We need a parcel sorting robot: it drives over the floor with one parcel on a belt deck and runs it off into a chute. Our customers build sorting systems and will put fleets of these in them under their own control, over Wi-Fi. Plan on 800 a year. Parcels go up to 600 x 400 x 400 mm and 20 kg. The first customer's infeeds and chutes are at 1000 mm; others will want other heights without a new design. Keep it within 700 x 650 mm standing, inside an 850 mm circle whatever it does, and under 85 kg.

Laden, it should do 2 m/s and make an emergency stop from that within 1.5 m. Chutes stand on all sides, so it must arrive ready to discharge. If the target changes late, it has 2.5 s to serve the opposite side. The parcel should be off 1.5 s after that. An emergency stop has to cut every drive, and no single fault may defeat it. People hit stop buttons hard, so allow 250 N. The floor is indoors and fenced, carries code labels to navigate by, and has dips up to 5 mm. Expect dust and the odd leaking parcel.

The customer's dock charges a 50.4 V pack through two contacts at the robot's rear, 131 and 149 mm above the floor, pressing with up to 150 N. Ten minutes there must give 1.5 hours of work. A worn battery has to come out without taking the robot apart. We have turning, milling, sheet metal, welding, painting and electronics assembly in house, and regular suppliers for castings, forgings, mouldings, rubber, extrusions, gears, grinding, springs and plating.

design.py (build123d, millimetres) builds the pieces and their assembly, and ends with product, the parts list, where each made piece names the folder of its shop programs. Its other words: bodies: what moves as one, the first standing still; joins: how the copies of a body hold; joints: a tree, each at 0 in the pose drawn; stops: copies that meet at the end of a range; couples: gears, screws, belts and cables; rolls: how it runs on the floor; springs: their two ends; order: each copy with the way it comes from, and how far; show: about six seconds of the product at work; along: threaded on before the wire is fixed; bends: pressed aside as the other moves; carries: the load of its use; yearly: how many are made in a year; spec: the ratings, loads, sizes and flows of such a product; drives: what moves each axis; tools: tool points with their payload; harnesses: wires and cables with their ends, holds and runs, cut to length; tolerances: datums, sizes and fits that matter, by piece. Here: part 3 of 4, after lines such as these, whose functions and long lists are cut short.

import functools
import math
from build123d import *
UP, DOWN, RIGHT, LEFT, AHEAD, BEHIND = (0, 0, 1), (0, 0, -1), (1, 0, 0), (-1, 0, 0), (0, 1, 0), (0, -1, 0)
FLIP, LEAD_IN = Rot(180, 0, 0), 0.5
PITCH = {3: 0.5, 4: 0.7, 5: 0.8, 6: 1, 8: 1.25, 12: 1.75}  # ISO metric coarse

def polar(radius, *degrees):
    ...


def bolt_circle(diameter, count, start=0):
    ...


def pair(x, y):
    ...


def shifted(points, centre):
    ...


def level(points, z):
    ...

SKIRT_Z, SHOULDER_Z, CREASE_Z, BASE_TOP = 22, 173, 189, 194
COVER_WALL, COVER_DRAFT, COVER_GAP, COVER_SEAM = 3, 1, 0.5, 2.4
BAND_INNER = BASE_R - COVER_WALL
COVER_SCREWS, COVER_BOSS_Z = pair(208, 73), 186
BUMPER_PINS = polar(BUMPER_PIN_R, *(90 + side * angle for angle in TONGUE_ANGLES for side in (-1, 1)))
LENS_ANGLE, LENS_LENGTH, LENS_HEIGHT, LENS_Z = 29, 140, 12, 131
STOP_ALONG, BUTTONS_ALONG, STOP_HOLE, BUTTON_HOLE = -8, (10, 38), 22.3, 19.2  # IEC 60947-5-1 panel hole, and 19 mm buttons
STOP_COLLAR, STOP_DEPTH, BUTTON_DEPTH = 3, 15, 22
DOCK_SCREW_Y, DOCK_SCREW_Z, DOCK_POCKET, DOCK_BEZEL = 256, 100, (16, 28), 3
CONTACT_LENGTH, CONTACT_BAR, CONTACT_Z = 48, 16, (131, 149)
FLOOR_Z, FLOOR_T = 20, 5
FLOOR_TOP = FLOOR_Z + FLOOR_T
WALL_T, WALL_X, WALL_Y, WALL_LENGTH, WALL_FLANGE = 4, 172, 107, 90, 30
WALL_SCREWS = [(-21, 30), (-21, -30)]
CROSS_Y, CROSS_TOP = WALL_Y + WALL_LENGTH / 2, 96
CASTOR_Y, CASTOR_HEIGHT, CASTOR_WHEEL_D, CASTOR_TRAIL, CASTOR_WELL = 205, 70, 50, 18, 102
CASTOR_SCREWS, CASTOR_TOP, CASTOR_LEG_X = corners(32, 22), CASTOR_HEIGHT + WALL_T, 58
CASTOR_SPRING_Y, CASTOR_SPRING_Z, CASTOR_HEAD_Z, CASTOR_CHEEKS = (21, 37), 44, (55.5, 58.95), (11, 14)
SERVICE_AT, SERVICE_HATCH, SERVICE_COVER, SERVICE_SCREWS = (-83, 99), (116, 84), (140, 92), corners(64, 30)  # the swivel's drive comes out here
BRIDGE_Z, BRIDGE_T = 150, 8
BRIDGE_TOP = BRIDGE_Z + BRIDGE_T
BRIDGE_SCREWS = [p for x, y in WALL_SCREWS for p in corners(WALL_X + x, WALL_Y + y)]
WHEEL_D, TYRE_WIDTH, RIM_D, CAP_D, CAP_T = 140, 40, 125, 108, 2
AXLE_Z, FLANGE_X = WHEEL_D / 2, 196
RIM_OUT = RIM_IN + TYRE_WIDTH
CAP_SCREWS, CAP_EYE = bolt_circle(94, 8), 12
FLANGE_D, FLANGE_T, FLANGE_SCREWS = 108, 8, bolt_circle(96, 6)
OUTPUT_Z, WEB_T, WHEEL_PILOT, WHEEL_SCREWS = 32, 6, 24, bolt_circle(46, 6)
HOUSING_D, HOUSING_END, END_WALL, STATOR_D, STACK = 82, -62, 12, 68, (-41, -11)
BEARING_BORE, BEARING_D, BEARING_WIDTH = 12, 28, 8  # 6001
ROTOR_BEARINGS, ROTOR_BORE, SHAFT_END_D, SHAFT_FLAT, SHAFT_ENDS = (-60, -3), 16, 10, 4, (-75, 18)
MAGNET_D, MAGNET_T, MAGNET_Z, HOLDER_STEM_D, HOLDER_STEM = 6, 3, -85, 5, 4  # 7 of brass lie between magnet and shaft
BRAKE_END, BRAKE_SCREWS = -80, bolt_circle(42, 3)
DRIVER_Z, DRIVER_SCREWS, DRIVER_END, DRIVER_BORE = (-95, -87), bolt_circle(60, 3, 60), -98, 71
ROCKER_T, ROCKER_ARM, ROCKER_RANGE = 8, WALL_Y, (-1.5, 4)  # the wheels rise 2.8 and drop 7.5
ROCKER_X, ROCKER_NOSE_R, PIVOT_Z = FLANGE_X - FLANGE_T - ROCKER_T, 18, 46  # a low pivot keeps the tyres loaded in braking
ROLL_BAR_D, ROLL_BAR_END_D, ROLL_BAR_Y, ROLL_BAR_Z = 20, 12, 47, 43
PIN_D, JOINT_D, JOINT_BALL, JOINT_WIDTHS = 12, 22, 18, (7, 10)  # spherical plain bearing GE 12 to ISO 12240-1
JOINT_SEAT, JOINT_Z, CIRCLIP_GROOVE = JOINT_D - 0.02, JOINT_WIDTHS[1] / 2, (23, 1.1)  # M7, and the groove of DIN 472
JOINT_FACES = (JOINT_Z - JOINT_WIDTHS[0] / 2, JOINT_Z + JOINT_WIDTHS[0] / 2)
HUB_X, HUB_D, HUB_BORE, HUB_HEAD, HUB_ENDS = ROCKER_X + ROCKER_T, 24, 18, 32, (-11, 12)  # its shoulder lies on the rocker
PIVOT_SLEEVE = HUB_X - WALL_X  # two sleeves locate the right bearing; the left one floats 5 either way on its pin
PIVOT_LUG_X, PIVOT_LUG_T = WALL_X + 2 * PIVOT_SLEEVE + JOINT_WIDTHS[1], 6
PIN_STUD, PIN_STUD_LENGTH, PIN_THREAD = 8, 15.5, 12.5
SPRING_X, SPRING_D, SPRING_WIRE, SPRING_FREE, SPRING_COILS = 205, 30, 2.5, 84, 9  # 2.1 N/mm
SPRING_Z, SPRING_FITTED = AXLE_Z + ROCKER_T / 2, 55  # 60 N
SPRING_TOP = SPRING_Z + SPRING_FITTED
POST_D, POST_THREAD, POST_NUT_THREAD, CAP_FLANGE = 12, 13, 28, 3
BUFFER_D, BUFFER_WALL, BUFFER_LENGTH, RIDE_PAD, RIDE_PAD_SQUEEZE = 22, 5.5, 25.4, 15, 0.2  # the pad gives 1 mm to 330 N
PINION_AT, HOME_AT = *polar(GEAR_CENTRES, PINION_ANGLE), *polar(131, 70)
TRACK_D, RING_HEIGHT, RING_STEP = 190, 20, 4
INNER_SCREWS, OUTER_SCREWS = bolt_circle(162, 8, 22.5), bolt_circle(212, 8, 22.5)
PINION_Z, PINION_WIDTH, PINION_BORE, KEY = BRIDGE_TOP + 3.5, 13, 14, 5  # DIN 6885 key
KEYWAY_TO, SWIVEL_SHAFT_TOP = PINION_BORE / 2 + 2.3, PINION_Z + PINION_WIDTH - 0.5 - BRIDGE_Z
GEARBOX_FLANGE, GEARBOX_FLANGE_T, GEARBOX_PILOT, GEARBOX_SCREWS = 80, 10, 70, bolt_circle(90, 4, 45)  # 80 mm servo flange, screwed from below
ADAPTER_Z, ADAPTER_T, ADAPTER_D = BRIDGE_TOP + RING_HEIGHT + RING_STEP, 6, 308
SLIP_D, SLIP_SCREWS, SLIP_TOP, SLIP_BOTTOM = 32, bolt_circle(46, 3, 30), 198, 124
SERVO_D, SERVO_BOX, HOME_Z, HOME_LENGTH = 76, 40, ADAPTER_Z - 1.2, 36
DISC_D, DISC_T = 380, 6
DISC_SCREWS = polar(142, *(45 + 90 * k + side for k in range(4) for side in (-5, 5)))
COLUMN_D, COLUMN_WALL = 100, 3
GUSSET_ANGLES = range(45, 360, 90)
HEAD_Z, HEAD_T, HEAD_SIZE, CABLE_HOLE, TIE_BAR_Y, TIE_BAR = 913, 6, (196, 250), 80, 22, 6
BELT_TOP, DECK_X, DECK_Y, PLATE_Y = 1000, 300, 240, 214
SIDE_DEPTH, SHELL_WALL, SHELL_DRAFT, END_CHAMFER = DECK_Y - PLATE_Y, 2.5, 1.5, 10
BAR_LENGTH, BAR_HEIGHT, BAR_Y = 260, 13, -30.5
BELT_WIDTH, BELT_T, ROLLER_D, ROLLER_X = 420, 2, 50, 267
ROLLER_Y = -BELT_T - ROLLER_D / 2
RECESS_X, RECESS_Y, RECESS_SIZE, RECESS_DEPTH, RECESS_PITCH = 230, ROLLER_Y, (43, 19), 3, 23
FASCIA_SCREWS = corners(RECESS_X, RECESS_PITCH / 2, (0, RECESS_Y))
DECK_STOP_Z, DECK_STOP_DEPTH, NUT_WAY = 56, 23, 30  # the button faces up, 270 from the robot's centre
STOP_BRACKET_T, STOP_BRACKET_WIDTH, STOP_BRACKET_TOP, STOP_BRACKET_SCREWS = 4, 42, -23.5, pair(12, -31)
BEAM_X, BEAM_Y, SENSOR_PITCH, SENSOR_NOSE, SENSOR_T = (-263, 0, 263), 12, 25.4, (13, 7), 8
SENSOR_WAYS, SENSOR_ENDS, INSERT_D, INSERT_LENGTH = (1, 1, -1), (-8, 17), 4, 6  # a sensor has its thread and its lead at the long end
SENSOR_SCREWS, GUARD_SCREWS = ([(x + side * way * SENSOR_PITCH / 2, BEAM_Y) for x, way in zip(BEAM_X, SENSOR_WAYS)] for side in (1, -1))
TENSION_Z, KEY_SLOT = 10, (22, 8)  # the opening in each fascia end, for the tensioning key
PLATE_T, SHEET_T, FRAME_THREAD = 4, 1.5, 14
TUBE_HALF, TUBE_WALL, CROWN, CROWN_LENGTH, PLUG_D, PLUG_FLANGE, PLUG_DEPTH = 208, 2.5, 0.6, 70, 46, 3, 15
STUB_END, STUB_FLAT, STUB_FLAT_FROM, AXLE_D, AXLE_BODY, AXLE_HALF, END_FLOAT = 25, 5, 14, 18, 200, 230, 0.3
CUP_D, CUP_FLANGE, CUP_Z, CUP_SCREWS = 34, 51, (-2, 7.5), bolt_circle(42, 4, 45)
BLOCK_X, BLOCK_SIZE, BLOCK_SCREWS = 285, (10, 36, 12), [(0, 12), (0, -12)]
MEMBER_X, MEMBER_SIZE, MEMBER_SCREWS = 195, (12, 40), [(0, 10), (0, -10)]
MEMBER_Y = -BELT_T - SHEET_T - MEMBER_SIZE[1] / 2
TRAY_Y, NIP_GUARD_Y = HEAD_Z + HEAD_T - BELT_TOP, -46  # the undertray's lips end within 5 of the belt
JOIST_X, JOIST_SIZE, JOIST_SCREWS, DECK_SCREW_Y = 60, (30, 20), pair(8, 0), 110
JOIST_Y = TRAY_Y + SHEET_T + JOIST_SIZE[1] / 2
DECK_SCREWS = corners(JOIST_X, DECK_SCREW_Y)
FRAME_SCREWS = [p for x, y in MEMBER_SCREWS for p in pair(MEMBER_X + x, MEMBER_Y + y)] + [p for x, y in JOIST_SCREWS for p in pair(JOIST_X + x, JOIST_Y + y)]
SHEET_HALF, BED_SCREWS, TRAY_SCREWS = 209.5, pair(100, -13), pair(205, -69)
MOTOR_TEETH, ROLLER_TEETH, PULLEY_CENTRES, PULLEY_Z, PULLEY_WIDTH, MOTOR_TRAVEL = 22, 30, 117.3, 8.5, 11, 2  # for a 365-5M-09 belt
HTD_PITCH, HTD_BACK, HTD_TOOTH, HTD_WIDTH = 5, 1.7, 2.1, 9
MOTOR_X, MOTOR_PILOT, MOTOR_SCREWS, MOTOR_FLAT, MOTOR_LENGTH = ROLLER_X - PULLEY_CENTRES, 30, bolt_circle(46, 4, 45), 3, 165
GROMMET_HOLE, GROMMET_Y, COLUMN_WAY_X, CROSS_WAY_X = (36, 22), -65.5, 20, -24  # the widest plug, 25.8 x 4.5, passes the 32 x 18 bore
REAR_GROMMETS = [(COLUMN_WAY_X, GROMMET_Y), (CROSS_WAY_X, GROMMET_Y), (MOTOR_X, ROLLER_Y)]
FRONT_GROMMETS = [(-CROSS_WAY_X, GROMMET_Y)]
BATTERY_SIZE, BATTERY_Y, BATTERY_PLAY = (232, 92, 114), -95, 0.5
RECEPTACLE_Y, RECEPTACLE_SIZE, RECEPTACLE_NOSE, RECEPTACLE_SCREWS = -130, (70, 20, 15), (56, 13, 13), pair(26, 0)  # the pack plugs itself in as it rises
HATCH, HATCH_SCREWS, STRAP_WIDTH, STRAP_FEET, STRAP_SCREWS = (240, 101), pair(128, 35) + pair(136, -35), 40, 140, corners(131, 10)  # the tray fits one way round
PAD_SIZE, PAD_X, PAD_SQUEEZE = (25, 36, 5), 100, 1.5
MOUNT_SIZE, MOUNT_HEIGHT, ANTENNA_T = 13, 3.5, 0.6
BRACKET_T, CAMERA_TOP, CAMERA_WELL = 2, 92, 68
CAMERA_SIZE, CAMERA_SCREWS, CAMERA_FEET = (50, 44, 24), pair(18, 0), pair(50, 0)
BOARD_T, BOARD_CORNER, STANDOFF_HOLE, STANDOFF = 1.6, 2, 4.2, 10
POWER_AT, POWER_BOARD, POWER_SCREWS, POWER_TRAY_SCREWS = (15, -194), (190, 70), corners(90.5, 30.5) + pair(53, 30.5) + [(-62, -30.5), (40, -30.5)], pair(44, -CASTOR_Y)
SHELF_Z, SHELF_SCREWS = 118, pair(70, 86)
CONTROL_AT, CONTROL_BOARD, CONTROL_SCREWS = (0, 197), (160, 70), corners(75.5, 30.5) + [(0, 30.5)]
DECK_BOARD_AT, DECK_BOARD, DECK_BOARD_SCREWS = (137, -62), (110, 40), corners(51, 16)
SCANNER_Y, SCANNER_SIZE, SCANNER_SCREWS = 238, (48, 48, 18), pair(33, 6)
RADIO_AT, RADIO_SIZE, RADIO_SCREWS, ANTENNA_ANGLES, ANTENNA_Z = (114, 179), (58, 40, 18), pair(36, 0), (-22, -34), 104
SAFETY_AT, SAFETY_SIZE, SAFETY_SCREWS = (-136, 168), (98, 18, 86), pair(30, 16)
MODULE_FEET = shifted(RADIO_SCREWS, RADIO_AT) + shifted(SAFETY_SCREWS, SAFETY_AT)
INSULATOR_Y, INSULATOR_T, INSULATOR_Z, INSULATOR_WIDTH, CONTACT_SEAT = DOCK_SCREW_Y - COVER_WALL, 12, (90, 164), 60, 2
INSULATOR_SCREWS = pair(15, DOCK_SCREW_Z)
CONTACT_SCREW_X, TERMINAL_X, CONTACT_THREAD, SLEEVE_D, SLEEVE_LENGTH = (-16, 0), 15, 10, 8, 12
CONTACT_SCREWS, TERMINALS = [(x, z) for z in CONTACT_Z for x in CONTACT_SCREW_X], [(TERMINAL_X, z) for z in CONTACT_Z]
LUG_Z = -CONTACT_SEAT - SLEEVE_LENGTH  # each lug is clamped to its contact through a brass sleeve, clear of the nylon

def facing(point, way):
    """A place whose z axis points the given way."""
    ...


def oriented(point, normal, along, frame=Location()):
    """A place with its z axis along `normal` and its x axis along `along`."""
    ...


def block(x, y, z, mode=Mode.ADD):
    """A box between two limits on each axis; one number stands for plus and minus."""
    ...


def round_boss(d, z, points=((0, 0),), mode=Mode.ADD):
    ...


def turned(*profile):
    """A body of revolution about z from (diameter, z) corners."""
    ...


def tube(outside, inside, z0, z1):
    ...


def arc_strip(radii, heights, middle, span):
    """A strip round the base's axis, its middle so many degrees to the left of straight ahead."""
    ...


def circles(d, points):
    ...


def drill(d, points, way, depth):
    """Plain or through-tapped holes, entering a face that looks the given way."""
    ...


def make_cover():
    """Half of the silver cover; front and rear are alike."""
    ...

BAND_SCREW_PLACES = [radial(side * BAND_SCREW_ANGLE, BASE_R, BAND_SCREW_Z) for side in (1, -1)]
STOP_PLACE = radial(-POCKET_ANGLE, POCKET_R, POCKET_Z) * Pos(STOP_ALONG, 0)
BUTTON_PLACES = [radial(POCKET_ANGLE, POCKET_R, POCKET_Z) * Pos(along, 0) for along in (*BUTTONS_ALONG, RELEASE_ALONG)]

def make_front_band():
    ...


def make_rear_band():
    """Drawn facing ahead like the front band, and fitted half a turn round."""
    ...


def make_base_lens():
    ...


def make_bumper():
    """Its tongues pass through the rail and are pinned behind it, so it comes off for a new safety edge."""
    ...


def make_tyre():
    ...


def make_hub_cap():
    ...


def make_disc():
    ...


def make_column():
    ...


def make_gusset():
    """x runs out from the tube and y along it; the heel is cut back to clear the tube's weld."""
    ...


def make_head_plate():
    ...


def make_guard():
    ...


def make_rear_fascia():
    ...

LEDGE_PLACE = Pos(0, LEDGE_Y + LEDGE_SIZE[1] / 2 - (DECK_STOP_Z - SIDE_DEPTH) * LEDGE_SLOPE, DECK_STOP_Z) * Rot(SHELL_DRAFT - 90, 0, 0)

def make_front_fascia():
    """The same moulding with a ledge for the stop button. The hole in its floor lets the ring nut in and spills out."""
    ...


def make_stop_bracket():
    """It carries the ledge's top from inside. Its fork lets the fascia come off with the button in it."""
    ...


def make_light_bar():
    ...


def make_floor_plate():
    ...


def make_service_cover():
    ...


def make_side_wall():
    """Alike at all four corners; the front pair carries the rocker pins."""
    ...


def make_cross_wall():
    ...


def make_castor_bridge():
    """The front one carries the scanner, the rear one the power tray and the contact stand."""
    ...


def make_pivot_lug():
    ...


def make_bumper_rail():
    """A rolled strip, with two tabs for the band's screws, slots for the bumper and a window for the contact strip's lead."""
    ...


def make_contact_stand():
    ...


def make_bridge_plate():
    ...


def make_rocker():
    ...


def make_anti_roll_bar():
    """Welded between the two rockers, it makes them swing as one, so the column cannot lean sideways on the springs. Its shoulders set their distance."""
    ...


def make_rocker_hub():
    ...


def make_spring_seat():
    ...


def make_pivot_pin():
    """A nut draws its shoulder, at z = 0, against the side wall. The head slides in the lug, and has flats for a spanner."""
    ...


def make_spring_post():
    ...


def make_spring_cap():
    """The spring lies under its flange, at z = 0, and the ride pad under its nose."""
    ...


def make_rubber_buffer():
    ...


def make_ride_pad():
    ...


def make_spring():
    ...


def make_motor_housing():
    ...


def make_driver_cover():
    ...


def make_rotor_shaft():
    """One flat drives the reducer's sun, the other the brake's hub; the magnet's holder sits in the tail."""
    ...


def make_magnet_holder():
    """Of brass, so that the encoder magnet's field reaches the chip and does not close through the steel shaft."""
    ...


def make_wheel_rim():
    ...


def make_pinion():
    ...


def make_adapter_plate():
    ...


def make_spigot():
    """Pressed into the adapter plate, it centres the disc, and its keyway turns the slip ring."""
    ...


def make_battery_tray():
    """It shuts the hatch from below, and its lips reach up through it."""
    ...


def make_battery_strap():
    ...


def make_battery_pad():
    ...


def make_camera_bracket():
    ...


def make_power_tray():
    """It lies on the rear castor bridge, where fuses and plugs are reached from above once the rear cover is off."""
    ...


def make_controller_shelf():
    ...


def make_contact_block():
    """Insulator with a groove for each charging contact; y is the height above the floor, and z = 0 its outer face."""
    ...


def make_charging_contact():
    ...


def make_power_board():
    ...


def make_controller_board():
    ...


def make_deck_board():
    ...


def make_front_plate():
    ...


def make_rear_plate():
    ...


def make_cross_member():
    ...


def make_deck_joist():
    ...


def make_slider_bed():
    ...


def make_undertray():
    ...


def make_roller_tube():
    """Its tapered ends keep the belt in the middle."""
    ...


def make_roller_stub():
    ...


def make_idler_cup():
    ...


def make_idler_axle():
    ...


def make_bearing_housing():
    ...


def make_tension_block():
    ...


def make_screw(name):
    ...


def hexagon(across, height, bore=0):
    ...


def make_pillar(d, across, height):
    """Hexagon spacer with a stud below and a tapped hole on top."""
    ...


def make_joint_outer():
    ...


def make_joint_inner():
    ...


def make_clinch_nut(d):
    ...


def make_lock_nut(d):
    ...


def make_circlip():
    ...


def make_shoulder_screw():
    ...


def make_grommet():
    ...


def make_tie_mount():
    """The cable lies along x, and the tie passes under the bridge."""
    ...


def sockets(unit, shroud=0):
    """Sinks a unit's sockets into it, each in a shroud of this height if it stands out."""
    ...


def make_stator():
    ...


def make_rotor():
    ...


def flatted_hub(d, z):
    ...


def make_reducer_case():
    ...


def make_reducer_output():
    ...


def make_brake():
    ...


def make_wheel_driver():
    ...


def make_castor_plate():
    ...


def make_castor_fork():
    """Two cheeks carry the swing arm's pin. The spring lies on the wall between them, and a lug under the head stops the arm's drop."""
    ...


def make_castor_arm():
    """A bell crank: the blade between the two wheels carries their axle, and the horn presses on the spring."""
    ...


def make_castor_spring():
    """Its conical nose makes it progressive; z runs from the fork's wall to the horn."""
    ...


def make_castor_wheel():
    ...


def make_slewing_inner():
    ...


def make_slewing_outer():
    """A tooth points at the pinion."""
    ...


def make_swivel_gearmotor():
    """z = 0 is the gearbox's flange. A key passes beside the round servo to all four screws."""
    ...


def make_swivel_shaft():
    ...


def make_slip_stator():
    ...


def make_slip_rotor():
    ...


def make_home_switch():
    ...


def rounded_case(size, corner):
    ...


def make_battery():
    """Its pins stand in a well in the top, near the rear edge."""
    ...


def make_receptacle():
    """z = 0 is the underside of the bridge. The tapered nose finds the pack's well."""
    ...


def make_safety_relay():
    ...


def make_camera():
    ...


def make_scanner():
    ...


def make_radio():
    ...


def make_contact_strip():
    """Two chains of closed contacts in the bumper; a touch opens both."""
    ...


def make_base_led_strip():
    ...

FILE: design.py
def make_belt_gearmotor():
    with BuildPart() as part:
        with Locations((0, 0, -MOTOR_LENGTH)):
            add(rounded_case((40, 40, MOTOR_LENGTH - 50), 5))
        with Locations((0, 0, -50)):
            add(rounded_case((42, 42, 50), 3))
        round_boss(MOTOR_PILOT, (0, 2))
        drill(8.1, [(0, 0, 2)], UP, 22)
        drill(4, level(MOTOR_SCREWS, 0), UP, 10)
    return part.part


def make_belt_motor_shaft():
    with BuildPart() as part:
        round_boss(8, (-19.95, PULLEY_Z + PULLEY_WIDTH))
        block((MOTOR_FLAT, 5), 4, (PLATE_T + 2, 30), Mode.SUBTRACT)
    return part.part


def pulley_radius(teeth):
    """Over the tips of an HTD 5M pulley."""
    return teeth * HTD_PITCH / (2 * math.pi) - 0.57


def make_pulley(teeth, bore, flanged):
    radius = pulley_radius(teeth)
    with BuildPart() as part:
        with BuildSketch():
            Circle(radius)
            circles(3.2, bolt_circle(2 * radius - 1.1, teeth))
        extrude(amount=PULLEY_WIDTH)
        if flanged:
            for z in (0, PULLEY_WIDTH - 0.7):
                round_boss(2 * radius + 5, (z, z + 0.7))
        drill(bore + 0.04, [(0, 0, PULLEY_WIDTH)], UP, PULLEY_WIDTH)
        drill(4, [(radius, 0, PULLEY_WIDTH / 2)], RIGHT, radius)
    return part.part


def belt_loop(first, second, centres, thickness, width):
    """A closed belt round two wheels of these radii, the first at the origin and the second along x."""
    leave = math.degrees(math.acos((first - second) / centres))
    with BuildPart() as part:
        with BuildSketch():
            for more, mode in ((thickness, Mode.ADD), (0, Mode.SUBTRACT)):
                near, far = polar(first + more, leave, 180, -leave), shifted(polar(second + more, leave, 0, -leave), (centres, 0))
                with BuildLine():
                    ThreePointArc(*near)
                    ThreePointArc(*far)
                    Line(near[0], far[0])
                    Line(near[2], far[2])
                make_face(mode=mode)
        extrude(amount=width / 2, both=True)
    return part.part


def make_toothed_belt():
    large, small = pulley_radius(ROLLER_TEETH), pulley_radius(MOTOR_TEETH)
    slope = math.degrees(math.asin((large - small) / PULLEY_CENTRES))
    with BuildPart() as part:
        add(belt_loop(large, small, PULLEY_CENTRES, HTD_BACK, HTD_WIDTH))
        with BuildSketch():
            with Locations(*[Rot(0, 0, -side * slope) * Pos(k * HTD_PITCH, side * (large - HTD_TOOTH + 1.5)) for side in (1, -1) for k in range(3, 22)]):
                Circle(1.5)
        extrude(amount=HTD_WIDTH / 2, both=True)
    return part.part


def make_beam_sensor():
    """One screw holds it by its threaded bush, and its nose in the plate's slot keeps it from turning."""
    with BuildPart() as part:
        with Locations((sum(SENSOR_ENDS) / 2, 0)):
            add(rounded_case((SENSOR_ENDS[1] - SENSOR_ENDS[0], 13, SENSOR_T), 2))
        with BuildSketch():
            SlotOverall(*SENSOR_NOSE)
        extrude(amount=0.5 - PLATE_T)
        drill(3, [(SENSOR_PITCH / 2, 0, SENSOR_T)], UP, SENSOR_T)
    return part.part


def make_deck_led_strip():
    with BuildPart() as part:
        add(rounded_case((BAR_LENGTH - 10, 10, 2), 1))
        sockets("Deck LED strip", 4)
    return part.part




def make_stop_button(name, collar, depth):
    """Short-bodied mushroom button, its collar `collar` above the panel."""
    with BuildPart() as part:
        add(turned((0, -depth), (22, -depth), (22, collar), (28, collar), (28, 6), (20, 7), (20, 11), (30, 11), (30, 20), (0, 21)))
        fillet(part.edges().filter_by(GeomType.CIRCLE).sort_by(Axis.Z)[-1], 4)
        sockets(name)
    return part.part


def make_push_button(name):
    with BuildPart() as part:
        add(turned((0, -BUTTON_DEPTH), (19, -BUTTON_DEPTH), (19, 0), (22, 0), (22, 1), (20, 2), (16, 2), (16, 1.5), (15, 1.5), (15, 2.5), (0, 2.8)))
        sockets(name)
    return part.part


def make_release_switch():
    with BuildPart() as part:
        add(make_push_button("Release switch"))
        block(0.75, 3.5, (-10, 3), Mode.SUBTRACT)  # keyway
    return part.part


# Places. Of each pair the first is the right or the front one.

ENDS = [Location(), Rot(0, 0, 180)]
UNITS = [Plane(origin=(side * FLANGE_X, 0, AXLE_Z), x_dir=AHEAD, z_dir=(side, 0, 0)).location for side in (1, -1)]
WALLS = [end * Pos(WALL_X, y, FLOOR_TOP) for end in ENDS for y in (WALL_Y, -WALL_Y)]
CASTORS = [Pos(0, CASTOR_Y), Pos(0, -CASTOR_Y)]
POSTS = [Pos(p) for p in pair(SPRING_X, -ROCKER_ARM)]
PINS = [facing((side * WALL_X, ROCKER_ARM, PIVOT_Z), (side, 0, 0)) for side in (1, -1)]
HUBS = [facing((side * HUB_X, ROCKER_ARM, PIVOT_Z), (side, 0, 0)) for side in (1, -1)]
ROCKERS = [oriented((x, 0, AXLE_Z), RIGHT, AHEAD) for x in (ROCKER_X, -ROCKER_X - ROCKER_T)]
DECK = Pos(0, 0, BELT_TOP)
FRONT, REAR = SIDES = [facing((0, PLATE_Y, BELT_TOP), AHEAD), facing((0, -PLATE_Y, BELT_TOP), BEHIND)]
DRIVE_ENDS = [FRONT * Pos(-ROLLER_X, ROLLER_Y), REAR * Pos(ROLLER_X, ROLLER_Y)]
IDLER_ENDS = [FRONT * Pos(ROLLER_X, ROLLER_Y), REAR * Pos(-ROLLER_X, ROLLER_Y) * Rot(0, 0, 180)]
BLOCKS = [end * Pos(BLOCK_X - ROLLER_X, 0, TENSION_Z) for end in IDLER_ENDS]
ROLLERS = [facing((x, 0, BELT_TOP + ROLLER_Y), AHEAD) for x in (ROLLER_X, -ROLLER_X)]
BELT_MOTOR = FRONT * Pos(-MOTOR_X, ROLLER_Y)
INSULATOR = facing((0, -INSULATOR_Y, 0), BEHIND)
STOPS = [ENDS[1] * STOP_PLACE, FRONT * LEDGE_PLACE]
BUTTONS = [ENDS[1] * place for place in BUTTON_PLACES]
LENSES = [Pos(0, 0, LENS_Z) * Rot(0, turn, 0) for turn in (180, 0)]
LIGHT_BARS = [side * Pos(0, BAR_Y, SIDE_DEPTH - SHELL_WALL) for side in SIDES]
LED_STRIPS = [bar * Pos(0, 0, -3.2) for bar in LIGHT_BARS]
SENSORS = [oriented((x, BEAM_Y, PLATE_T), UP, (way, 0, 0)) for x, way in zip(BEAM_X, SENSOR_WAYS)]

POWER_PLACE, CONTROL_PLACE = Pos(*POWER_AT, CASTOR_TOP), Pos(*CONTROL_AT, SHELF_Z)
BATTERY, SWIVEL_MOTOR, CAMERA = Pos(0, BATTERY_Y, FLOOR_Z), Pos(*PINION_AT, BRIDGE_Z), Pos(0, 0, CAMERA_TOP)
SCANNER, RADIO = Pos(0, SCANNER_Y, CASTOR_TOP), Pos(*RADIO_AT, FLOOR_TOP)
RECEPTACLE, SAFETY = Pos(0, RECEPTACLE_Y, BRIDGE_Z), Pos(*SAFETY_AT, FLOOR_TOP)
DECK_BOARD_PLACE = REAR * Pos(*DECK_BOARD_AT)


def spots(points, z, frames=(Location(),), way=UP):
    return [frame * facing(p, way) for frame in frames for p in level(points, z)]


# Every screw: its standard and its places.
SCREWS = {
    "Castor screw": ("ISO7380 M6x12", spots(CASTOR_SCREWS, CASTOR_HEIGHT - 3, CASTORS, DOWN)),
    "Flange screw": ("ISO4762 M5x25", spots(FLANGE_SCREWS, -FLANGE_T - ROCKER_T, UNITS, DOWN)),
    "Brake screw": ("ISO4762 M3x25", spots(BRAKE_SCREWS, BRAKE_END, UNITS, DOWN)),
    "Driver cover screw": ("ISO4762 M3x16", spots(DRIVER_SCREWS, DRIVER_END, UNITS, DOWN)),
    "Wheel screw": ("ISO7380 M6x16", spots(WHEEL_SCREWS, OUTPUT_Z + WEB_T, UNITS)),
    "Cap screw": ("ISO7380 M4x10", spots(CAP_SCREWS, RIM_OUT + CAP_T, UNITS)),
    "Post screw": ("ISO7380 M6x16", spots([(0, 0)], FLOOR_Z, POSTS, DOWN)),
    "Camera screw": ("ISO7380 M4x8", spots(CAMERA_SCREWS, CAMERA_TOP + BRACKET_T)),
    "Floor screw": ("ISO7380 M4x8", spots(CAMERA_FEET, FLOOR_TOP + BRACKET_T) + spots(MODULE_FEET, FLOOR_TOP + 3)),
    "Power tray screw": ("ISO7380 M4x6", spots(POWER_TRAY_SCREWS, CASTOR_TOP + BRACKET_T)),
    "Receptacle screw": ("ISO7380 M4x16", spots(RECEPTACLE_SCREWS, BRIDGE_T, [RECEPTACLE])),
    "Strap screw": ("ISO7380 M4x8", spots(STRAP_SCREWS, -BRACKET_T, [BATTERY], DOWN)),
    "Hatch screw": ("ISO7380 M5x8", spots(HATCH_SCREWS, -BRACKET_T, [BATTERY], DOWN)),
    "Scanner screw": ("ISO7380 M4x8", spots(shifted(SCANNER_SCREWS, (0, SCANNER_Y)), CASTOR_TOP + 3)),
    "Shelf screw": ("ISO7380 M4x8", [facing((x, CROSS_Y + BRACKET_T, z), AHEAD) for x, z in SHELF_SCREWS]),
    "Base board screw": ("ISO7380 M3x8", spots(POWER_SCREWS, STANDOFF + BOARD_T, [POWER_PLACE]) + spots(CONTROL_SCREWS, STANDOFF + BOARD_T, [CONTROL_PLACE])),
    "Contact screw": ("ISO7380 M4x16", spots(CONTACT_SCREWS, -INSULATOR_T, [INSULATOR], DOWN)),
    "Terminal screw": ("ISO7380 M4x20", spots(TERMINALS, LUG_Z, [INSULATOR], DOWN)),
    "Contact block screw": ("ISO7380 M4x16", spots(INSULATOR_SCREWS, -INSULATOR_T - WALL_T, [INSULATOR], DOWN)),
    "Gearbox screw": ("ISO4762 M6x16", spots(GEARBOX_SCREWS, -GEARBOX_FLANGE_T, [SWIVEL_MOTOR], DOWN)),
    "Service cover screw": ("ISO7380 M4x8", spots(shifted(SERVICE_SCREWS, SERVICE_AT), FLOOR_Z - BRACKET_T, way=DOWN)),
    "Pinion screw": ("ISO7380 M5x10", spots([PINION_AT], PINION_Z + PINION_WIDTH + 2)),
    "Slewing screw": ("ISO4762 M6x20", spots(INNER_SCREWS, BRIDGE_TOP + RING_HEIGHT - 7)),
    "Slip ring screw": ("ISO7380 M4x10", spots(SLIP_SCREWS, BRIDGE_TOP + 3)),
    "Bridge screw": ("ISO7380 M6x16", spots(BRIDGE_SCREWS + pair(SPRING_X, -ROCKER_ARM), BRIDGE_TOP)),
    "Adapter screw": ("ISO10642 M6x16", spots(OUTER_SCREWS, ADAPTER_Z + ADAPTER_T - 0.08)),
    "Band screw": ("ISO7380 M4x8", [end * place for end in ENDS for place in BAND_SCREW_PLACES]),
    "Dock screw": ("ISO7380 M4x10", [facing((0, -DOCK_SCREW_Y, DOCK_SCREW_Z), BEHIND)]),
    "Cover screw": ("ISO7380 M4x10", spots(COVER_SCREWS, COVER_BOSS_Z + COVER_WALL, ENDS)),
    "Disc screw": ("ISO7380 M6x12", spots(DISC_SCREWS, BASE_TOP)),
    "Frame screw": ("ISO7380 M5x16", spots(FRAME_SCREWS, PLATE_T, SIDES)),
    "Sheet screw": ("ISO7380 M4x8", spots(BED_SCREWS + TRAY_SCREWS, PLATE_T, SIDES)),
    "Housing screw": ("ISO10642 M3x8", spots(CUP_SCREWS, CUP_Z[1] - 0.09, DRIVE_ENDS)),
    "Belt motor screw": ("ISO7380 M4x10", spots(MOTOR_SCREWS, PLATE_T, [BELT_MOTOR])),
    "Set screw": ("ISO4026 M4x10", [frame * facing((flat + 10, 0, PULLEY_Z + PULLEY_WIDTH / 2), RIGHT) for frame, flat in ((DRIVE_ENDS[0], STUB_FLAT), (BELT_MOTOR, MOTOR_FLAT))]),
    "Block screw": ("ISO7380 M4x16", spots(BLOCK_SCREWS, BLOCK_SIZE[2] / 2, BLOCKS)),
    "Tension screw": ("ISO4762 M5x35", spots([(BLOCK_SIZE[0] / 2, 0)], 0, BLOCKS, RIGHT)),
    "Deck board screw": ("ISO7380 M3x8", spots(DECK_BOARD_SCREWS, STANDOFF + BOARD_T, [DECK_BOARD_PLACE])),
    "Deck screw": ("ISO7380 M8x25", spots(DECK_SCREWS, HEAD_Z, way=DOWN)),
    "Sensor screw": ("ISO7380 M3x8", spots(SENSOR_SCREWS, 0, SIDES, DOWN)),
    "Guard screw": ("ISO7380 M3x8", spots(GUARD_SCREWS, 0, SIDES, DOWN)),
    "Fascia screw": ("ISO7380 M4x25", spots(FASCIA_SCREWS, SIDE_DEPTH - RECESS_DEPTH, SIDES)),
    "Stop bracket screw": ("ISO7380 M5x8", spots(STOP_BRACKET_SCREWS, PLATE_T + STOP_BRACKET_T, [FRONT])),
}


def screws(name):
    standard, places = SCREWS[name]
    return [place * make_screw(standard) for place in places]


def each(piece, frames, *within):
    """A copy of the piece at each place `within` each frame."""
    return [frame * place * piece for frame in frames for place in within or (Location(),)]


# Cable ties: the copy that each mount sticks on, and its place
TIES = {
    **{f"wall {k}": (f"Side wall-{1 if y > 0 else 2}", oriented((WALL_X - WALL_T, y, 134), LEFT, BEHIND)) for k, y in enumerate((130, 72, -72, -120), 1)},
    "nose": ("Cross wall-1", oriented((56, CROSS_Y - WALL_T, 88), BEHIND, LEFT)),
    "bracket": ("Camera bracket-1", oriented((0, 12, CAMERA_TOP + BRACKET_T), UP, RIGHT)),
    **{f"{side} wall": (f"Side wall-{n}", oriented((x * (WALL_X - WALL_T), -100, 112), (-x, 0, 0), AHEAD)) for side, n, x in (("right", 2, 1), ("left", 3, -1))},
    "tail": ("Cross wall-2", oriented((-108, -CROSS_Y, 89), BEHIND, LEFT)),
    **{f"bridge {k}": ("Bridge plate-1", oriented((x, y, BRIDGE_Z), DOWN, way))
       for k, (x, y, way) in enumerate(((30, 50, RIGHT), (62, -55, BEHIND), (62, -130, BEHIND), (45, -55, BEHIND), (45, -130, BEHIND), (-105, -143, RIGHT), (-10, 108, BEHIND)), 1)},
    **{f"feed {k}": ("Undertray-1", oriented((COLUMN_WAY_X, y, TRAY_Y + SHEET_T), UP, BEHIND, DECK)) for k, y in enumerate((-65, -165), 1)},
    **{f"tray {k}": ("Undertray-1", oriented((CROSS_WAY_X, y, TRAY_Y + SHEET_T), UP, AHEAD, DECK)) for k, y in enumerate((-140, -50, 50, 140), 1)},
    **{f"member {k}": ("Cross member-1", oriented((MEMBER_X - MEMBER_SIZE[0] / 2, y, ROLLER_Y), LEFT, AHEAD, DECK)) for k, y in enumerate((-145, -30), 1)},
    "front": ("Front plate-1", oriented((28, -28, PLATE_T), UP, AHEAD, FRONT)),
    **{f"front {k}": ("Front plate-1", oriented((x, BEAM_Y, PLATE_T), UP, RIGHT, FRONT)) for k, x in enumerate((130, -60, -160), 1)},
    "rear": ("Rear plate-1", oriented((5, -32, PLATE_T), UP, LEFT, REAR)),
    **{f"rear {k}": ("Rear plate-1", oriented((x, BEAM_Y, PLATE_T), UP, LEFT, REAR)) for k, x in enumerate((85, -50, -150), 1)},
}

if __name__ == "__main__":
    outer_ring, inner_ring = tube(BEARING_D, 17.7, 0, BEARING_WIDTH), tube(17.1, BEARING_BORE, 0, BEARING_WIDTH)
    rotor_bearings = [unit * Pos(0, 0, z) for unit in UNITS for z in ROTOR_BEARINGS]
    roller_bearings = [end * Pos(0, 0, CUP_Z[0]) for end in DRIVE_ENDS] + [end * Pos(0, 0, TUBE_HALF + PLUG_FLANGE - BEARING_WIDTH - PLATE_Y) for end in IDLER_ENDS]
    assembly = Compound(children=[
        Pos(0, 0, FLOOR_Z) * make_floor_plate(),  # Floor plate-1
        *each(make_side_wall(), WALLS),  # Side wall
        *each(make_cross_wall(), ENDS, facing((0, CROSS_Y - WALL_T, FLOOR_TOP), AHEAD)),  # Cross wall
        *each(make_castor_bridge(), ENDS, Pos(0, CASTOR_Y, FLOOR_TOP)),  # Castor bridge
        *each(make_clinch_nut(6), spots(WALL_SCREWS, BRIDGE_Z - FLOOR_TOP - WALL_T, WALLS, DOWN) + spots(CASTOR_SCREWS, CASTOR_TOP, CASTORS)),  # Chassis nut
        *each(make_pivot_lug(), PINS, Pos(0, FLOOR_TOP - PIVOT_Z, PIVOT_LUG_X - WALL_X)),  # Pivot lug
        *each(make_bumper_rail(), ENDS),  # Bumper rail
        INSULATOR * Pos(0, CASTOR_TOP, -INSULATOR_T - WALL_T) * make_contact_stand(),  # Contact stand-1
        Pos(*SERVICE_AT, FLOOR_Z - BRACKET_T) * make_service_cover(),  # Service cover-1
        *each(make_castor_plate(), CASTORS),  # Castor plate
        *each(make_castor_fork(), CASTORS),  # Castor fork
        *each(make_castor_arm(), CASTORS),  # Castor arm
        *each(make_castor_spring(), CASTORS, facing((0, CASTOR_SPRING_Y[1], CASTOR_SPRING_Z), BEHIND)),  # Castor spring
        *each(make_castor_wheel(), CASTORS, facing((0, -CASTOR_TRAIL, CASTOR_WHEEL_D / 2), RIGHT)),  # Castor wheel

        *each(make_rocker(), ROCKERS),  # Rocker
        facing((0, ROLL_BAR_Y, ROLL_BAR_Z), RIGHT) * make_anti_roll_bar(),  # Anti-roll bar-1
        *each(make_rocker_hub(), HUBS),  # Rocker hub
        *each(make_spring_seat(), UNITS, Plane(origin=(-ROCKER_ARM, -ROCKER_T / 2, SPRING_X - FLANGE_X), x_dir=UP, z_dir=AHEAD).location),  # Spring seat
        *each(make_joint_outer(), HUBS, Pos(0, 0, JOINT_Z)),  # Pivot bearing outer
        *each(make_joint_inner(), HUBS, Pos(0, 0, JOINT_Z)),  # Pivot bearing inner
        *each(make_circlip(), HUBS, Pos(0, 0, JOINT_FACES[1])),  # Circlip
        *each(tube(15, PIN_D + 0.2, 0, PIVOT_SLEEVE), HUBS[:1], Pos(0, 0, -PIVOT_SLEEVE), Pos(0, 0, JOINT_WIDTHS[1])),  # Pivot sleeve
        *each(make_pivot_pin(), PINS),  # Pivot pin
        *each(make_lock_nut(PIN_STUD), PINS, Pos(0, 0, -WALL_T) * FLIP),  # Pin nut
        *each(make_spring_post(), POSTS, Pos(0, 0, FLOOR_TOP)),  # Spring post
        *each(make_rubber_buffer(), POSTS, Pos(0, 0, FLOOR_TOP)),  # Rubber buffer
        *each(make_ride_pad(), POSTS, Pos(0, 0, SPRING_Z - RIDE_PAD_SQUEEZE)),  # Ride pad
        *each(make_spring(), POSTS, Pos(0, 0, SPRING_Z)),  # Spring
        *each(make_spring_cap(), POSTS, Pos(0, 0, SPRING_TOP)),  # Spring cap
        *each(make_lock_nut(POST_D), POSTS, Pos(0, 0, SPRING_TOP + CAP_FLANGE)),  # Preload nut

        *each(make_motor_housing(), UNITS),  # Motor housing
        *each(make_stator(), UNITS),  # Stator
        *each(make_rotor(), UNITS),  # Rotor
        *each(make_rotor_shaft(), UNITS),  # Rotor shaft
        *each(make_magnet_holder(), UNITS),  # Magnet holder
        *each(Cylinder(MAGNET_D / 2, MAGNET_T, align=(Align.CENTER, Align.CENTER, Align.MIN)), UNITS, Pos(0, 0, MAGNET_Z)),  # Encoder magnet
        *each(outer_ring, rotor_bearings),  # Rotor bearing outer
        *each(inner_ring, rotor_bearings),  # Rotor bearing inner
        *each(make_reducer_case(), UNITS),  # Reducer case
        *each(flatted_hub(18.9, (7.5, 19.5)), UNITS),  # Reducer sun
        *each(make_reducer_output(), UNITS),  # Reducer output
        *each(make_brake(), UNITS),  # Brake
        *each(flatted_hub(20.1, (-73.5, -64.5)), UNITS),  # Brake hub
        *each(make_pillar(3, 5.5, HOUSING_END - DRIVER_Z[1]), spots(DRIVER_SCREWS, HOUSING_END, UNITS, DOWN)),  # Driver pillar
        *each(make_wheel_driver(), UNITS),  # Wheel driver
        *each(make_driver_cover(), UNITS),  # Driver cover
        *each(make_wheel_rim(), UNITS),  # Wheel rim
        *each(make_tyre(), UNITS),  # Tyre
        *each(make_hub_cap(), UNITS, Pos(0, 0, RIM_OUT)),  # Hub cap

        Pos(0, 0, FLOOR_TOP) * make_camera_bracket(),  # Camera bracket-1
        CAMERA * make_camera(),  # Floor camera-1
        BATTERY * Pos(0, 0, -BRACKET_T) * make_battery_tray(),  # Battery tray-1
        BATTERY * make_battery(),  # Battery-1
        *each(make_battery_pad(), spots(pair(PAD_X, 0), BATTERY_SIZE[2], [BATTERY])),  # Foam pad
        BATTERY * make_battery_strap(),  # Battery strap-1
        RECEPTACLE * make_receptacle(),  # Receptacle-1
        Pos(0, 0, CASTOR_TOP) * make_power_tray(),  # Power tray-1
        POWER_PLACE * Pos(0, 0, STANDOFF) * make_power_board(),  # Power board-1
        *each(make_clinch_nut(4), spots(STRAP_SCREWS, BRACKET_T, [BATTERY])),  # Tray nut
        Pos(0, CROSS_Y, SHELF_Z) * make_controller_shelf(),  # Controller shelf-1
        CONTROL_PLACE * Pos(0, 0, STANDOFF) * make_controller_board(),  # Controller board-1
        *each(tube(STANDOFF_HOLE, 3, 0, STANDOFF), spots(POWER_SCREWS, 0, [POWER_PLACE]) + spots(CONTROL_SCREWS, 0, [CONTROL_PLACE]) + spots(DECK_BOARD_SCREWS, 0, [DECK_BOARD_PLACE])),  # Standoff
        SCANNER * make_scanner(),  # Laser scanner-1
        RADIO * make_radio(),  # Radio-1
        SAFETY * make_safety_relay(),  # Safety relay-1
        INSULATOR * make_contact_block(),  # Contact block-1
        *each(make_charging_contact(), [INSULATOR * Pos(0, z, CONTACT_BAR / 2 - CONTACT_SEAT) for z in CONTACT_Z]),  # Charging contact
        *each(tube(SLEEVE_D, 4.3, 0, SLEEVE_LENGTH), spots(TERMINALS, LUG_Z, [INSULATOR])),  # Terminal sleeve

        Pos(0, 0, BRIDGE_Z) * make_bridge_plate(),  # Bridge plate-1
        Pos(0, 0, BRIDGE_TOP) * make_slewing_inner(),  # Slewing inner ring-1
        Pos(0, 0, BRIDGE_TOP + RING_STEP) * make_slewing_outer(),  # Slewing gear ring-1
        SWIVEL_MOTOR * make_swivel_gearmotor(),  # Swivel gearmotor-1
        SWIVEL_MOTOR * make_swivel_shaft(),  # Swivel output shaft-1
        Pos(*PINION_AT, PINION_Z) * make_pinion(),  # Pinion-1
        Pos(*PINION_AT, PINION_Z + PINION_WIDTH) * tube(18, 5.5, 0, 2),  # Pinion washer-1
        Pos(0, 0, BRIDGE_TOP) * make_slip_stator(),  # Slip ring stator-1
        Pos(0, 0, BRIDGE_TOP) * make_slip_rotor(),  # Slip ring rotor-1
        Pos(*HOME_AT, HOME_Z) * make_home_switch(),  # Home switch-1
        Pos(*HOME_AT, BRIDGE_TOP) * hexagon(13, 4, 8),  # Switch nut-1
        Pos(0, 0, ADAPTER_Z) * make_adapter_plate(),  # Adapter plate-1
        Pos(0, 0, ADAPTER_Z) * make_spigot(),  # Spigot-1

        *each(make_contact_strip(), ENDS),  # Contact strip
        *each(make_bumper(), ENDS),  # Bumper
        *each(make_shoulder_screw(), spots(BUMPER_PINS, FLOOR_TOP, ENDS)),  # Bumper screw
        ENDS[0] * make_front_band(),  # Front band-1
        ENDS[1] * make_rear_band(),  # Rear band-1
        *each(make_base_lens(), LENSES),  # Base lens
        *each(make_base_led_strip(), LENSES),  # Base LED strip
        *each(arc_strip((BAND_INNER - ANTENNA_T, BAND_INNER), (-6, 6), 0, 9), [Pos(0, 0, ANTENNA_Z) * Rot(0, 0, angle) for angle in ANTENNA_ANGLES]),  # Antenna
        STOPS[0] * make_stop_button("Base stop button", 0, STOP_DEPTH),  # Base stop button-1
        STOPS[1] * make_stop_button("Deck stop button", STOP_COLLAR, DECK_STOP_DEPTH),  # Deck stop button-1
        STOPS[1] * tube(40, STOP_HOLE, 0, STOP_COLLAR),  # Stop collar-1
        *each(tube(28, 22, -5, 0), [STOPS[0] * Pos(0, 0, -COVER_WALL), STOPS[1] * Pos(0, 0, -SHELL_WALL)]),  # Stop ring nut
        BUTTONS[0] * make_push_button("Reset button"),  # Reset button-1
        BUTTONS[1] * make_push_button("Power button"),  # Power button-1
        BUTTONS[2] * make_release_switch(),  # Release switch-1
        *each(hexagon(22, 3, 19), BUTTONS, Pos(0, 0, -COVER_WALL - 3)),  # Button nut
        *each(make_pillar(4, 8, COVER_BOSS_Z - BRIDGE_TOP), spots(COVER_SCREWS, BRIDGE_TOP, ENDS)),  # Cover pillar
        *each(make_cover(), ENDS),  # Cover

        Pos(0, 0, BASE_TOP - DISC_T) * make_disc(),  # Disc-1
        Pos(0, 0, BASE_TOP) * make_column(),  # Column-1
        *each(make_gusset(), [Rot(0, 0, angle) for angle in GUSSET_ANGLES], Pos(COLUMN_D / 2, 0, BASE_TOP) * Rot(90, 0, 0), Pos(COLUMN_D / 2, 0, HEAD_Z) * Rot(-90, 0, 0)),  # Gusset
        Pos(0, 0, HEAD_Z) * make_head_plate(),  # Head plate-1

        FRONT * make_front_plate(),  # Front plate-1
        REAR * make_rear_plate(),  # Rear plate-1
        *each(make_cross_member(), [DECK * Pos(x, 0, z) for x, z in pair(MEMBER_X, MEMBER_Y)]),  # Cross member
        *each(make_deck_joist(), [DECK * Pos(x, 0, z) for x, z in pair(JOIST_X, JOIST_Y)]),  # Deck joist
        DECK * make_slider_bed(),  # Slider bed-1
        DECK * make_undertray(),  # Undertray-1
        *each(make_clinch_nut(4), spots(BED_SCREWS, -SHEET_T, SIDES, DOWN) + spots(TRAY_SCREWS, -SHEET_T, SIDES, DOWN)),  # Clinch nut
        *each(make_grommet(), spots(FRONT_GROMMETS, 0, [FRONT]) + spots(REAR_GROMMETS, 0, [REAR])),  # Grommet
        *each(make_roller_tube(), ROLLERS),  # Roller tube
        *each(make_roller_stub(), DRIVE_ENDS, Pos(0, 0, TUBE_HALF - PLATE_Y)),  # Roller stub
        *each(make_idler_cup(), IDLER_ENDS, Pos(0, 0, TUBE_HALF - PLATE_Y)),  # Idler cup
        ROLLERS[1] * make_idler_axle(),  # Idler axle-1
        *each(outer_ring, roller_bearings),  # Roller bearing outer
        *each(inner_ring, roller_bearings),  # Roller bearing inner
        *each(make_bearing_housing(), DRIVE_ENDS),  # Bearing housing
        *each(make_tension_block(), BLOCKS),  # Tension block
        ROLLERS[0] * belt_loop(ROLLER_D / 2, ROLLER_D / 2, 2 * ROLLER_X, BELT_T, BELT_WIDTH),  # Conveyor belt-1
        BELT_MOTOR * make_belt_gearmotor(),  # Belt gearmotor-1
        BELT_MOTOR * make_belt_motor_shaft(),  # Belt output shaft-1
        BELT_MOTOR * Pos(0, 0, PULLEY_Z) * make_pulley(MOTOR_TEETH, 8, True),  # Motor pulley-1
        DRIVE_ENDS[0] * Pos(0, 0, PULLEY_Z) * make_pulley(ROLLER_TEETH, BEARING_BORE, False),  # Roller pulley-1
        DRIVE_ENDS[0] * Pos(0, 0, PULLEY_Z + PULLEY_WIDTH / 2) * make_toothed_belt(),  # Toothed belt-1
        DECK_BOARD_PLACE * Pos(0, 0, STANDOFF) * make_deck_board(),  # Deck board-1
        *each(make_beam_sensor(), [FRONT], *SENSORS),  # Beam emitter
        *each(make_beam_sensor(), [REAR], *SENSORS),  # Beam receiver
        *each(make_guard(), SIDES),  # Guard
        *each(tube(INSERT_D, 3, -INSERT_LENGTH, 0), spots(GUARD_SCREWS, PLATE_T, SIDES, DOWN)),  # Guard insert
        *each(make_light_bar(), LIGHT_BARS),  # Light bar
        *each(make_deck_led_strip(), LED_STRIPS),  # Deck LED strip
        FRONT * make_stop_bracket(),  # Stop bracket-1
        FRONT * make_front_fascia(),  # Front fascia-1
        REAR * make_rear_fascia(),  # Rear fascia-1
        *each(make_tie_mount(), [place for _, place in TIES.values()]),  # Tie mount

        *screws("Castor screw"),  # Castor screw
        *screws("Flange screw"),  # Flange screw
        *screws("Brake screw"),  # Brake screw
        *screws("Driver cover screw"),  # Driver cover screw
        *screws("Wheel screw"),  # Wheel screw
        *screws("Cap screw"),  # Cap screw
        *screws("Post screw"),  # Post screw
        *screws("Camera screw"),  # Camera screw
        *screws("Floor screw"),  # Floor screw
        *screws("Power tray screw"),  # Power tray screw
        *screws("Receptacle screw"),  # Receptacle screw
        *screws("Strap screw"),  # Strap screw
        *screws("Hatch screw"),  # Hatch screw
        *screws("Scanner screw"),  # Scanner screw
        *screws("Shelf screw"),  # Shelf screw

        *screws("Base board screw"),  # Base board screw
        *screws("Contact screw"),  # Contact screw
        *screws("Terminal screw"),  # Terminal screw
        *screws("Contact block screw"),  # Contact block screw
        *screws("Gearbox screw"),  # Gearbox screw
        *screws("Service cover screw"),  # Service cover screw
        *screws("Pinion screw"),  # Pinion screw
        *screws("Slewing screw"),  # Slewing screw
        *screws("Slip ring screw"),  # Slip ring screw
        *screws("Bridge screw"),  # Bridge screw
        *screws("Adapter screw"),  # Adapter screw
        *screws("Band screw"),  # Band screw
        *screws("Dock screw"),  # Dock screw
        *screws("Cover screw"),  # Cover screw
        *screws("Disc screw"),  # Disc screw
        *screws("Frame screw"),  # Frame screw
        *screws("Sheet screw"),  # Sheet screw
        *screws("Housing screw"),  # Housing screw
        *screws("Belt motor screw"),  # Belt motor screw
        *screws("Set screw"),  # Set screw
        *screws("Block screw"),  # Block screw
        *screws("Tension screw"),  # Tension screw
        *screws("Deck board screw"),  # Deck board screw
        *screws("Deck screw"),  # Deck screw
        *screws("Sensor screw"),  # Sensor screw
        *screws("Guard screw"),  # Guard screw
        *screws("Fascia screw"),  # Fascia screw
        *screws("Stop bracket screw"),  # Stop bracket screw
    ])


# The product


def copies(name, *numbers):
    """Copies by number; of a screw, all if none is given."""
    return [f"{name}-{n}" for n in numbers or range(1, len(SCREWS[name][1]) + 1)]


def half(name, n):
    """The screws of the first (right, front) or second (left, rear) of a pair."""
    every = copies(name)
    return every[:len(every) // 2] if n == 1 else every[len(every) // 2:]


def numbered(n, *names):
    return [f"{name}-{n}" for name in names]


def made(folder, material, finish, **more):
    return {"folder": folder, "material": material, "finish": finish, **more}


def bought(name, material, finish, grams, threads=(), **more):
    return {"bought": name, "material": material, "finish": finish, "grams": grams, **({"threads": list(threads)} if threads else {}), **more}


def thread(d, z, points=((0, 0),), male=False, pitch=None):
    return [{"male": male, "d": d, "pitch": pitch or PITCH[d], "from": [x, y, z[0]], "to": [x, y, z[1]]} for x, y in points]


def pulley(teeth, bore, grams):
    hole = {"male": False, "d": 4, "pitch": PITCH[4], "from": [pulley_radius(teeth) - 2, 0, PULLEY_WIDTH / 2], "to": [bore / 2, 0, PULLEY_WIDTH / 2]}
    return bought(f"timing pulley HTD 5M, {teeth} teeth, bore {bore}", ALLOY, "aluminium", grams, [hole])


def fit(d, z, size):
    """The tolerance of a turned piece's diameter at z."""
    return {"at": [d / 2, 0, z], "size": size}


def put(names, way=None, travel=40, **more):
    return {"put": [names] if isinstance(names, str) else names, **({"from": list(way), "travel": travel} if way else {}), **more}


def group(name, *steps):
    return {"group": name, "steps": list(steps)}


def outward(place):
    return tuple(place.z_axis.direction)


STEEL, SHEET_ALLOY, ALLOY, FREE_CUTTING = "mild steel S235", "aluminium 5052-H32", "aluminium 6061-T6", "free-cutting steel 11SMnPb30"
BLACK, GREY, LIGHT_GREY, SILVER, BLUE = "black paint", "#a3a5a4 paint", "#c3c5c3 plastic", "#d2d3d8 paint", "#1c14f0 plastic"
WHEEL_MOTOR = "frameless brushless motor 68 x 30, 20 poles, 48 V 500 W, 1.6 N m at 3100 rpm"
REDUCER = "helical planetary wheel reducer 9:1 with sealed output bearings"
BRAKE = "spring-applied stopping brake 24 V 7 W, 0.6 N m"
CASTOR = "spring-loaded twin-wheel swivel castor 50 mm, 100 kg, with ball bearings and progressive polyurethane spring: free at 73.5 high, 70 N at 70, 400 N at 68, 1000 N at 66"
PIVOT_BEARING = "spherical plain bearing GE 12 C, 12 x 22 x 10, PTFE lined"
ROLLER_BEARING = "sealed ball bearing 6001-2RS with C3 clearance, 12 x 28 x 8"
SLEWING_RING = "sealed four-point slewing ring bearing 140 x 244 x 24, 120 teeth module 2"
SWIVEL_DRIVE = "flat servo gearmotor 48 V 200 W, 6 N m at 300 rpm, with planetary gearbox, holding brake, encoder and CAN drive with two-channel STO"
BELT_DRIVE = "servo motor 48 V 150 W with planetary gearbox 5:1, encoder and CAN drive with two-channel STO"
SLIP_RING = "capsule slip ring, 2 x 10 A and 10 x 2 A, leads out of both ends"
STOP_BUTTON = "emergency stop button 22 mm, short body, 2 NC, 24 V 2 A"
WHEEL_RATIO, SENSOR_THREAD = 9, thread(3, (0, SENSOR_T), [(SENSOR_PITCH / 2, 0)])
# Liquid thread lock would craze mouldings, foul terminals and not bear resetting, so these screws lock dry.
LOCKS = {**dict.fromkeys(("Contact block screw", "Dock screw"), ""),
         **dict.fromkeys(("Band screw", "Cover screw", "Fascia screw", "Guard screw", "Sensor screw", "Scanner screw", "Hatch screw", "Service cover screw",
                          "Contact screw", "Terminal screw", "Receptacle screw", "Tension screw"), " with nylon locking patch")}

PIECES = {
    "Floor plate": made("floor_plate", STEEL, BLACK),
    "Side wall": made("side_wall", STEEL, BLACK),
    "Cross wall": made("cross_wall", STEEL, BLACK),
    "Castor bridge": made("castor_bridge", STEEL, BLACK),
    "Pivot lug": made("pivot_lug", STEEL, BLACK),
    "Bumper rail": made("bumper_rail", STEEL, BLACK),
    "Contact stand": made("contact_stand", STEEL, BLACK),
    "Service cover": made("service_cover", "galvanised steel DX51D", "zinc steel"),
    "Rocker": made("rocker", STEEL, "zinc steel"),
    "Anti-roll bar": made("anti_roll_bar", "structural steel S355", "zinc steel"),
    "Rocker hub": made("rocker_hub", STEEL, "zinc steel"),
    "Spring seat": made("spring_seat", STEEL, "zinc steel"),
    "Pivot pin": made("pivot_pin", "alloy steel 42CrMo4", "blackened steel"),
    "Spring post": made("spring_post", FREE_CUTTING, "zinc steel"),
    "Rubber buffer": made("rubber_buffer", "rubber NR", "black rubber"),
    "Ride pad": made("ride_pad", "TPU", "black rubber"),
    "Spring cap": made("spring_cap", ALLOY, "aluminium"),
    "Spring": made("spring", "spring steel", "blackened steel"),
    "Motor housing": made("motor_housing", ALLOY, "aluminium"),
    "Rotor shaft": made("rotor_shaft", "alloy steel 42CrMo4", "steel"),
    "Magnet holder": made("magnet_holder", "brass C360", "brass"),
    "Driver cover": made("driver_cover", ALLOY, BLACK),
    "Wheel rim": made("wheel_rim", ALLOY, BLACK),
    "Tyre": made("tyre", "TPU", "black rubber"),
    "Hub cap": made("hub_cap", SHEET_ALLOY, SILVER),
    "Camera bracket": made("camera_bracket", SHEET_ALLOY, "aluminium"),
    "Battery tray": made("battery_tray", "galvanised steel DX51D", "zinc steel"),
    "Battery strap": made("battery_strap", "galvanised steel DX51D", "zinc steel"),
    "Foam pad": made("battery_pad", "foam", "black foam"),
    "Power tray": made("power_tray", SHEET_ALLOY, "aluminium"),
    "Controller shelf": made("controller_shelf", SHEET_ALLOY, "aluminium"),
    "Power board": made("power_board", "FR4", "green plastic"),
    "Controller board": made("controller_board", "FR4", "green plastic"),
    "Deck board": made("deck_board", "FR4", "green plastic"),
    "Contact block": made("contact_block", "PA6", "black plastic"),
    "Charging contact": made("charging_contact", "copper", "nickel"),
    "Bridge plate": made("bridge_plate", STEEL, "zinc steel"),
    "Pinion": made("pinion", "alloy steel 42CrMo4", "blackened steel"),
    "Adapter plate": made("adapter_plate", STEEL, "zinc steel"),
    "Spigot": made("spigot", FREE_CUTTING, "blackened steel"),
    "Bumper": made("bumper", "rubber EPDM", "#8e9092 plastic"),
    "Front band": made("front_band", "PC-ABS", "black plastic"),
    "Rear band": made("rear_band", "PC-ABS", "black plastic"),
    "Base lens": made("base_lens", "PC", BLUE),
    "Cover": made("cover", "ABS", SILVER),
    "Disc": made("disc", SHEET_ALLOY, GREY),
    "Column": made("column", ALLOY, GREY),
    "Gusset": made("gusset", SHEET_ALLOY, GREY),
    "Head plate": made("head_plate", SHEET_ALLOY, GREY),
    "Front plate": made("front_plate", ALLOY, BLACK),
    "Rear plate": made("rear_plate", ALLOY, BLACK),
    "Cross member": made("cross_member", ALLOY, "aluminium"),
    "Deck joist": made("deck_joist", ALLOY, "aluminium"),
    "Slider bed": made("slider_bed", "stainless steel 304", "stainless steel"),
    "Undertray": made("undertray", SHEET_ALLOY, BLACK),
    "Stop bracket": made("stop_bracket", STEEL, "zinc steel"),
    "Roller tube": made("roller_tube", "structural steel S355", "zinc steel"),
    "Roller stub": made("roller_stub", "steel C45", "blackened steel"),
    "Idler cup": made("idler_cup", FREE_CUTTING, "blackened steel"),
    "Idler axle": made("idler_axle", FREE_CUTTING, "blackened steel"),
    "Bearing housing": made("bearing_housing", ALLOY, "aluminium"),
    "Tension block": made("tension_block", STEEL, "zinc steel"),
    "Guard": made("guard", "ABS", "black plastic"),
    "Light bar": made("light_bar", "PC", BLUE),
    "Front fascia": made("front_fascia", "ABS", LIGHT_GREY),
    "Rear fascia": made("rear_fascia", "ABS", LIGHT_GREY),

    "Castor plate": bought(CASTOR, STEEL, "zinc steel", 160),
    "Castor fork": bought(CASTOR, STEEL, "zinc steel", 200),
    "Castor arm": bought(CASTOR, STEEL, "zinc steel", 90),
    "Castor spring": bought(CASTOR, "TPU", "black rubber", 5),
    "Castor wheel": bought(CASTOR, STEEL, "dark grey plastic", 300),
    "Pivot bearing outer": bought(PIVOT_BEARING, "alloy steel 42CrMo4", "steel", 8),
    "Pivot bearing inner": bought(PIVOT_BEARING, "alloy steel 42CrMo4", "steel", 9),
    "Circlip": bought("inverted circlip for a bore, JV 22 x 1", "spring steel", "blackened steel", 1, flexible=True),
    "Pivot sleeve": bought("spacer sleeve 12.2 x 15 x 16", STEEL, "zinc steel", 8),
    "Pin nut": {"bought": f"ISO7040 M{PIN_STUD}"},
    "Preload nut": {"bought": f"ISO7040 M{POST_D}"},
    "Stator": bought(WHEEL_MOTOR, "electrical steel M270-35A", "copper", 600),
    "Rotor": bought(WHEEL_MOTOR, STEEL, "steel", 230),
    "Encoder magnet": {"bought": "MAGNET 6x3 with diametral magnetisation"},
    **{name: {"bought": "BEARING 6001"} for name in ("Rotor bearing outer", "Rotor bearing inner")},
    "Roller bearing outer": bought(ROLLER_BEARING, "bearing steel 100Cr6", "steel", 16),
    "Roller bearing inner": bought(ROLLER_BEARING, "bearing steel 100Cr6", "steel", 6),
    "Reducer case": bought(REDUCER, STEEL, "steel", 1250, thread(5, (0, 10), FLANGE_SCREWS)),
    "Reducer sun": bought(REDUCER, "case-hardening steel 16MnCr5", "steel", 20),
    "Reducer output": bought(REDUCER, "alloy steel 42CrMo4", "steel", 300, thread(6, (OUTPUT_Z, OUTPUT_Z - 12), WHEEL_SCREWS)),
    "Brake": bought(BRAKE, STEEL, "blackened steel", 220),
    "Brake hub": bought(BRAKE, STEEL, "steel", 17),
    "Driver pillar": bought("hexagon spacer M3 x 25, male-female", "brass C360", "brass", 5, thread(3, (0, -6), male=True) + thread(3, (25, 15))),
    "Wheel driver": bought("round servo drive 48 V 15 A, 30 A peak, isolated CAN, two-channel STO, with 17-bit magnetic encoder and feed-through for the brake", "FR4", "green plastic", 70),
    "Floor camera": bought("floor code camera with ring light, 24 V 3 W, logic-level serial port", ALLOY, "black plastic", 140, thread(4, (0, -8), CAMERA_SCREWS)),
    "Battery": bought("lithium-ion battery 50.4 V 12 Ah with BMS protection, 40 A fuse, thermistor, remote-switched output with precharge, isolated serial port and switched charge port",
                      "ABS", "#24468c plastic", 5500),
    "Receptacle": bought("floating blind-mate drawer connector, 2 x 60 A and 5 x 2 A on leads, 2 x 30 A on push-in terminals", "PBT-GF30 V0", "black plastic", 60, thread(4, (0, -10), RECEPTACLE_SCREWS)),
    "Safety relay": bought("two-channel safety relay 24 V 2 W, PL e, monitored manual reset, 3 force-guided NO paths 24 V DC 4 A", "PA6 V0", "#f0d020 plastic", 150),
    "Terminal sleeve": bought("spacer sleeve 4.3 x 8 x 12, nickel-plated brass", "brass C360", "nickel", 4),
    "Standoff": {"bought": f"STANDOFF M3x{STANDOFF}"},
    "Laser scanner": bought("2D lidar obstacle scanner, 8 m, 24 V 2 W, logic-level serial port and NPN alarm", "PC", "black plastic", 110),
    "Radio": bought("Wi-Fi client module 5 V 1.5 W, logic-level serial port, two U.FL antenna ports", ALLOY, "aluminium", 60),
    "Antenna": bought("self-adhesive film antenna 2.4 and 5 GHz", "PET", "black plastic", 1),
    "Slewing inner ring": bought(SLEWING_RING, "alloy steel 42CrMo4", "steel", 1900),
    "Slewing gear ring": bought(SLEWING_RING, "alloy steel 42CrMo4", "steel", 2400, thread(6, (RING_HEIGHT, RING_HEIGHT - 14), OUTER_SCREWS)),
    "Swivel gearmotor": bought(SWIVEL_DRIVE, ALLOY, "black paint", 2200),
    "Swivel output shaft": bought(SWIVEL_DRIVE, "alloy steel 42CrMo4", "steel", 70, thread(5, (SWIVEL_SHAFT_TOP, SWIVEL_SHAFT_TOP - 13))),
    "Pinion washer": bought("large washer ISO 7094 M5", STEEL, "zinc steel", 4),
    "Slip ring stator": bought(SLIP_RING, ALLOY, "black plastic", 70),
